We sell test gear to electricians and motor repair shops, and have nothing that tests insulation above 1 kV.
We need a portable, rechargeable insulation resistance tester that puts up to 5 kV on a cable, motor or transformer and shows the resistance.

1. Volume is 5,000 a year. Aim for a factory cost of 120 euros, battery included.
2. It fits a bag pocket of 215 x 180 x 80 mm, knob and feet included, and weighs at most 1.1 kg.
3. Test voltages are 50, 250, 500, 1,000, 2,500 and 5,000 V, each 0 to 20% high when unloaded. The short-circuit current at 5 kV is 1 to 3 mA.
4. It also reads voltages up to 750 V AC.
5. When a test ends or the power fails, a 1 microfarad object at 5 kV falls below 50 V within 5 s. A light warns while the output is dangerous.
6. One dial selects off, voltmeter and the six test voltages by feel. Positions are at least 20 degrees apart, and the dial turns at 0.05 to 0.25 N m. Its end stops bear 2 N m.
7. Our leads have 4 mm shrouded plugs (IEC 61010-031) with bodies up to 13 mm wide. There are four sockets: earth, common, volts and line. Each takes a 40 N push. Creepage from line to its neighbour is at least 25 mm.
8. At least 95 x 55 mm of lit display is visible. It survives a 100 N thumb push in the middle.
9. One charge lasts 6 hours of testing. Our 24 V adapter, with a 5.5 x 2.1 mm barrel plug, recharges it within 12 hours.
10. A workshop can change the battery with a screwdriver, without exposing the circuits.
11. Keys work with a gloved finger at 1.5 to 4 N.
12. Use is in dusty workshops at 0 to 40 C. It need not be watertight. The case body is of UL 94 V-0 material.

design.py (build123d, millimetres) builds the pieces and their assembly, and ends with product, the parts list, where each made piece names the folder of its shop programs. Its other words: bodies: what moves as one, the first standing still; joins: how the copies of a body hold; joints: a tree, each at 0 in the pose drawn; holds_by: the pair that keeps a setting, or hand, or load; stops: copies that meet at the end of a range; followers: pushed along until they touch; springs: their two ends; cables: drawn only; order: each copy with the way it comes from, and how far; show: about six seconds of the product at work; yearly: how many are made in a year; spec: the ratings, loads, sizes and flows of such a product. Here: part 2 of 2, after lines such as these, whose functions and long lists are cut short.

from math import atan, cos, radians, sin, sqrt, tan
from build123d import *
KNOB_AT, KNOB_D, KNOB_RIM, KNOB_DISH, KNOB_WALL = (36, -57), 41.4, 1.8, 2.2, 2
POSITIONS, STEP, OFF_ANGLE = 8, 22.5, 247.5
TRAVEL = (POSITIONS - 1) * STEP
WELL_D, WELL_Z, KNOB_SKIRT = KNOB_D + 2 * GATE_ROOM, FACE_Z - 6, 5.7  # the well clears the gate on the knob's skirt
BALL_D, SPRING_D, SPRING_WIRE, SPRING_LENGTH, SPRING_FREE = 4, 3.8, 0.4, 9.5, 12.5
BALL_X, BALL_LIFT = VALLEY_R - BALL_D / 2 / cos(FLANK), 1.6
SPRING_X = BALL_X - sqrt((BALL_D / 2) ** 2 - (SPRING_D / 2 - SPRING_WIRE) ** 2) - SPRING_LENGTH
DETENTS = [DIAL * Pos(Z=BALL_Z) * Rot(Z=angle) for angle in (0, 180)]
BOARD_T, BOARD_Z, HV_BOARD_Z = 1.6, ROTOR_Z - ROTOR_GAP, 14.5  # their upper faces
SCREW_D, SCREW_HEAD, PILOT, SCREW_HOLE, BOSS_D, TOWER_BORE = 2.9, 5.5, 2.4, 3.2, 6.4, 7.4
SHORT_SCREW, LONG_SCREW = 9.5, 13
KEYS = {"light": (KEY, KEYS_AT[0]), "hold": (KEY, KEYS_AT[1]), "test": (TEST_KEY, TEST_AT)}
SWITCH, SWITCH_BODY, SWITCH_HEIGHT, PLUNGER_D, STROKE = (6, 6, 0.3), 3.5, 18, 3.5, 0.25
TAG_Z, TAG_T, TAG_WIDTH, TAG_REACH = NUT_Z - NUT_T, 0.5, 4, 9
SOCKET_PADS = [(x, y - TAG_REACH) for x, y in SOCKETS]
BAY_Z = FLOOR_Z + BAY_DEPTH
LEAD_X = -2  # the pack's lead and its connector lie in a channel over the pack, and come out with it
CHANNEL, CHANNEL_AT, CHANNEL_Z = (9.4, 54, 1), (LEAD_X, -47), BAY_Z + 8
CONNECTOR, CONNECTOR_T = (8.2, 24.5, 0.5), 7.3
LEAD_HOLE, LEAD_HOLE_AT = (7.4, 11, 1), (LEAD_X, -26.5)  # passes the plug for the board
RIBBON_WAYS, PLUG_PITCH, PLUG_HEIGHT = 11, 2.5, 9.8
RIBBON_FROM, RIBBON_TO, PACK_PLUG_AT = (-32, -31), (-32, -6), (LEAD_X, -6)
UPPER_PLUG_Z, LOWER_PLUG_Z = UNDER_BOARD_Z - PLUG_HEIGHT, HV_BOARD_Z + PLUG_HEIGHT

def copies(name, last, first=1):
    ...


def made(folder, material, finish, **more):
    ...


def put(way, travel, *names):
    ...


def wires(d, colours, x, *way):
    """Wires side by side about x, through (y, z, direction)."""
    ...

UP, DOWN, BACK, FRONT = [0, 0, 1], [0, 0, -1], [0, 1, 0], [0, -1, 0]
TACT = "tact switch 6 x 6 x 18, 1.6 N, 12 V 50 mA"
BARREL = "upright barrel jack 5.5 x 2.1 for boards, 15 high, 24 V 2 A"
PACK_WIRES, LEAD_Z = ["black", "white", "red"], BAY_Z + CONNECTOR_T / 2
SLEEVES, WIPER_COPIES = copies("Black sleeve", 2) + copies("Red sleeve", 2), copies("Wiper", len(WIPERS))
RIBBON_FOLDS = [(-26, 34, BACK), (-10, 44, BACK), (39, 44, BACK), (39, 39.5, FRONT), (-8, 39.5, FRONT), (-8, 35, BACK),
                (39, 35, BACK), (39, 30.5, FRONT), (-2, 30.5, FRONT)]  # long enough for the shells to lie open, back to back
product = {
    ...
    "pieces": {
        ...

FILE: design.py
        "Detent disc": made("detent_disc", "acetal (POM)", "white plastic"),
        "Detent spring": made("detent_spring", "spring steel", "steel"),
        "Rotor": made("rotor", "PC-ABS", "black plastic", set=True),
        "Wiper": made("wiper", "phosphor bronze", "nickel", flexible=True),
        "Window": made("window", "PC", "clear"),
        "Display frame": made("display_frame", "steel DC01", "blackened steel", set=True),

        "Display gasket": made("gasket", "rubber EPDM", "black rubber"),
        "Light guide": made("light_guide", "acrylic", "clear"),
        "Diffuser": made("guide_film", "PET", "#e4e8e4 plastic"),
        "Reflector": made("guide_film", "PET", "white plastic"),
        "Control board": made("control_board", "FR4", "green plastic"),
        "HV board": made("hv_board", "FR4", "green plastic"),
        "Shield": made("shield", "steel DC01", "tin"),
        "Black sleeve": made("sleeve", "PA6 V0", "#26242c plastic"),
        "Red sleeve": made("sleeve", "PA6 V0", "#dc4650 plastic"),
        "Socket contact": made("contact", "brass C360", "gold"),
        "LCD": {"bought": "segment LCD glass to order, 119 x 75, 4 x 32, 5 V", "material": "glass", "finish": "#7d9d92 plastic", "grams": 60},
        "Elastomer strip": {"bought": "elastomer connector 119.6 x 2.6 x 7", "material": "silicone", "finish": "#30282c rubber"},
        "Battery pack": {"bought": "lithium-ion pack 3S 11.1 V 4.8 Ah with protection and 10k thermistor", "finish": "blue plastic", "grams": 220},
        "Lead plug": {"bought": "latching wire-to-wire connector, 3 ways, pitch 2.5, 3 A", "finish": "black plastic", "grams": 1.5},
        "Transformer": {"bought": "flyback transformer EE25 wound to order, 22 uH, leakage 1 to 2 uH, 1:50, secondary under 10 pF, 3 kV, 12 W", "finish": "yellow plastic", "grams": 24},
        "Discharge relay": {"bought": "reed relay, normally closed, 10 kV 50 W, coil 12 V 240 ohm", "finish": "black plastic", "grams": 25},
        "Tact switch": {"bought": TACT, "finish": "black plastic"},
        "Switch plunger": {"bought": TACT, "finish": "black plastic"},
        "Lamp": {"bought": "red LED, 3 mm, milky lens, long leads, 2 V 10 mA", "finish": "#8a8a94 plastic"},
        "Spacer": {"bought": "two-hole nylon spacer 4.5 x 12", "material": "PA6", "finish": "black plastic"},
        "Jack": {"bought": BARREL, "finish": "black plastic"},

        "Jack pin": {"bought": BARREL, "finish": "nickel"},
        "Solder tag": {"bought": "solder tag 3.2", "material": "brass C260", "finish": "tin"},
        "Nut": {"bought": "ISO4032 M3"},
        "Detent ball": {"bought": "BALL 4"},
        "E-ring": {"bought": "DIN6799 6"},
        "Board screw": {"bought": "TAPPING 2.9x9.5"},
        "Case screw": {"bought": "TAPPING 2.9x13"},
        "Cover screw": {"bought": "countersunk tapping screw ISO 7050 2.9 x 13", "material": "steel", "finish": "zinc steel",
                        "threads": [{"male": True, "d": SCREW_D, "pitch": -1.1, "from": [0, 0, -1.7], "to": [0, 0, -LONG_SCREW]}]},
        "Foot": {"bought": "FOOT 12x3"},
    },
    "bodies": {  # the rotor follows with a degree of backlash, and a key's film sinks with its plunger
        "case": ["Rear shell-1"],
        "selector": ["Knob-1", "Detent disc-1", "E-ring-1", "Rotor-1", *WIPER_COPIES],
        **{f"ball {k}": [f"Detent ball-{k}"] for k in (1, 2)},
        **{f"{name} plunger": [f"Switch plunger-{k}"] for k, name in enumerate(KEYS, 1)},
    },
    "joins": [  # glue is self-adhesive backing, or tape round the edges of the window and the guide's films
        *[[name, "Front shell-1", "glue"] for name in ("Control overlay-1", "Socket overlay-1", "Inlet overlay-1", "Name strip-1", "Window-1")],
        ["Front shell-1", "Window-1", "stake"],
        ["Lamp window-1", "Control overlay-1", "glue"],
        *[[name, "Rear shell-1", "glue"] for name in ("Seam sticker-1", *copies("Foot", 4))],
        *[[name, "Light guide-1", "glue"] for name in ("Diffuser-1", "Reflector-1")],
        ["Model label-1", "Name strip-1", "glue"],
        *[[name, "Battery cover-1", "glue"] for name in copies("Battery pad", 2)],
        ["Display gasket-1", "Display frame-1", "glue"],
        *[[name, "Control board-1", "solder"] for name in ("Lamp-1", "Jack-1", *copies("Tact switch", 3))],
        *[[name, "HV board-1", "solder"] for name in ("Transformer-1", "Shield-1", "Discharge relay-1")],
        ["Knob-1", "Detent disc-1", "press"],
        *[[*pair, "press"] for pair in zip(copies("Socket contact", 4), SLEEVES)],
        *[["Rotor-1", name, "stake"] for name in WIPER_COPIES],
    ],
    "joints": [
        {"name": "range", "type": "hinge", "on": "case", "moves": "selector", "at": [*KNOB_AT, WELL_Z], "axis": DOWN,
         "range": [0, TRAVEL], "holds_by": ["Detent ball-1", "Front shell-1"]},
        *[{"name": f"ball {k}", "type": "slide", "on": "selector", "moves": f"ball {k}", "at": (place * Pos(X=BALL_X)).position,
           "axis": -place.x_axis.direction, "range": [0, BALL_LIFT]} for k, place in enumerate(DETENTS, 1)],
        *[{"name": name, "type": "slide", "on": "case", "moves": f"{name} plunger", "at": [*at, BOARD_Z + SWITCH_BODY],
           "axis": DOWN, "range": [0, STROKE]} for name, (_, at) in KEYS.items()],
    ],
    "stops": [
        *[{"joint": "range", "at": end, "between": ["Knob-1", "Front shell-1"]} for end in (0, TRAVEL)],
        *[{"joint": name, "at": STROKE, "between": [f"Switch plunger-{k}", f"Tact switch-{k}"]} for k, name in enumerate(KEYS, 1)],
    ],
    "followers": [{"joint": f"ball {k}", "between": [f"Detent ball-{k}", "Front shell-1"], "toward": -1} for k in (1, 2)],
    "springs": [{"copy": f"Detent spring-{k}", "from": ["selector", (place * Pos(X=SPRING_X)).position],
                 "to": [f"ball {k}", (place * Pos(X=SPRING_X + SPRING_LENGTH)).position]} for k, place in enumerate(DETENTS, 1)],
    "cables": [  # socket wires are silicone, for 10 kV; the others end in plugs that are not drawn on their headers
        *wires(1.6, ["grey"] * (RIBBON_WAYS - 2) + ["black", "red"], RIBBON_FROM[0],
               (RIBBON_FROM[1], UPPER_PLUG_Z, DOWN), *RIBBON_FOLDS, (RIBBON_TO[1], LOWER_PLUG_Z, DOWN)),
        *wires(1.6, PACK_WIRES, LEAD_X, (-69, BAY_Z, UP), (CHANNEL_AT[1] - CONNECTOR[1] / 2, LEAD_Z, BACK)),
        *wires(1.6, PACK_WIRES, LEAD_X, (CHANNEL_AT[1] + CONNECTOR[1] / 2, LEAD_Z, BACK), (LEAD_HOLE_AT[1], CHANNEL_Z + 1, UP),
               (-14, 43, BACK), (16, 37, DOWN), (2, 32, FRONT), (PACK_PLUG_AT[1], LOWER_PLUG_Z, DOWN)),
        *[wire for (x, y), colour in zip(SOCKET_PADS, ("black", "black", "red", "red"))
          for wire in wires(2.8, [colour], x, (y, TAG_Z - TAG_T, DOWN), (60, 36, FRONT), (45, 31.5, DOWN), (60, 27, BACK), (y, HV_BOARD_Z, DOWN))],
    ],
    # The socket wires are soldered to the HV board and their tags before the board is lacquered. With the shells lying open,
    # back to back, the tags go under the second nuts and the ribbon is plugged in.
    "order": [
        {"group": "bezel", "steps": [{"put": ["Display frame-1"]}, put(DOWN, 20, "Display gasket-1")]},
        {"group": "control", "steps": [
            {"put": ["Control board-1"]},
            put(UP, 20, *copies("Tact switch", 3), *copies("Switch plunger", 3), "Jack-1", "Jack pin-1"),
            *[put(UP, 25, name) for name in ("Spacer-1", "Lamp-1", "Reflector-1", "Light guide-1", "Diffuser-1")],
            put(UP, 25, *copies("Elastomer strip", 2)),
            *[put(UP, 25, name) for name in ("LCD-1", "@bezel")]]},
        {"group": "rotor", "steps": [{"put": WIPER_COPIES}, put(UP, 10, "Rotor-1")]},
        *[{"group": f"detent {k}", "steps": [{"put": [f"Detent spring-{k}"]}, put(place.x_axis.direction, 5, f"Detent ball-{k}")]}
          for k, place in enumerate(DETENTS, 1)],
        {"group": "keypad", "steps": [{"put": ["Control overlay-1"]}, put(DOWN, 10, "Lamp window-1")]},
        {"group": "generator", "steps": [{"put": ["HV board-1"]}, put(UP, 10, "Transformer-1", "Shield-1", "Discharge relay-1")]},
        {"group": "rear", "steps": [{"put": ["Rear shell-1"]}, put(UP, 50, "@generator"), put(UP, 50, *copies("Board screw", 11, 8))]},
        {"group": "cover", "steps": [{"put": ["Battery cover-1"]}, put(UP, 10, *copies("Battery pad", 2))]},
        {"put": ["Window-1"]},
        put(UP, 40, "Front shell-1"),
        put(UP, 35, *SLEEVES),
        put(UP, 35, *copies("Socket contact", 4)),
        put(DOWN, 20, *copies("Nut", 4)),
        put(UP, 20, "Knob-1"),
        put(DOWN, 30, "Detent disc-1"),
        {"put": ["E-ring-1"], "path": [[-10 * cos(radians(OFF_ANGLE + 90)), -10 * sin(radians(OFF_ANGLE + 90)), 0], [0, 0, -30]]},
        put(DOWN, 30, "@detent 1"),
        put(DOWN, 30, "@detent 2"),
        put(DOWN, 30, "@rotor"),
        put(DOWN, 40, "@control"),
        put(DOWN, 30, *copies("Board screw", 7)),
        put(DOWN, 20, *copies("Solder tag", 4)),
        put(DOWN, 20, *copies("Nut", 8, 5)),
        put(DOWN, 30, "@rear"),
        put(DOWN, 65, *copies("Case screw", 4)),
        put(DOWN, 40, "Lead plug-1"),
        put(DOWN, 30, "Battery pack-1"),
        put(DOWN, 15, "@cover"),
        put(DOWN, 15, *copies("Cover screw", 2), *copies("Foot", 4)),
        put(UP, 15, "@keypad"),
        put(UP, 15, "Socket overlay-1", "Inlet overlay-1", "Name strip-1"),
        put(UP, 15, "Model label-1"),
        put(FRONT, 10, "Seam sticker-1"),
    ],
    "show": [
        {"move": {"range": TRAVEL}, "seconds": 2},
        {"move": {"test": STROKE}, "seconds": 0.3},
        {"move": {"test": 0}, "seconds": 0.3},
        {"light": True, "seconds": 1},
        *[{"move": {name: to}, "seconds": 0.2} for name in KEYS for to in (STROKE, 0)],
        {"light": False, "seconds": 0.2},
        {"move": {"range": 0}, "seconds": 1.2},
    ],
    "spec": {"size": [160, 195, 70], "grams": 920, "volts": 11.1, "watts": 6, "run_hours": 6,
             "loads": [{"on": "Socket contact-4", "newtons": 40, "way": DOWN}, {"on": "Window-1", "newtons": 100, "way": DOWN},
                       {"joint": "range", "newton_metres": 2}]},
}
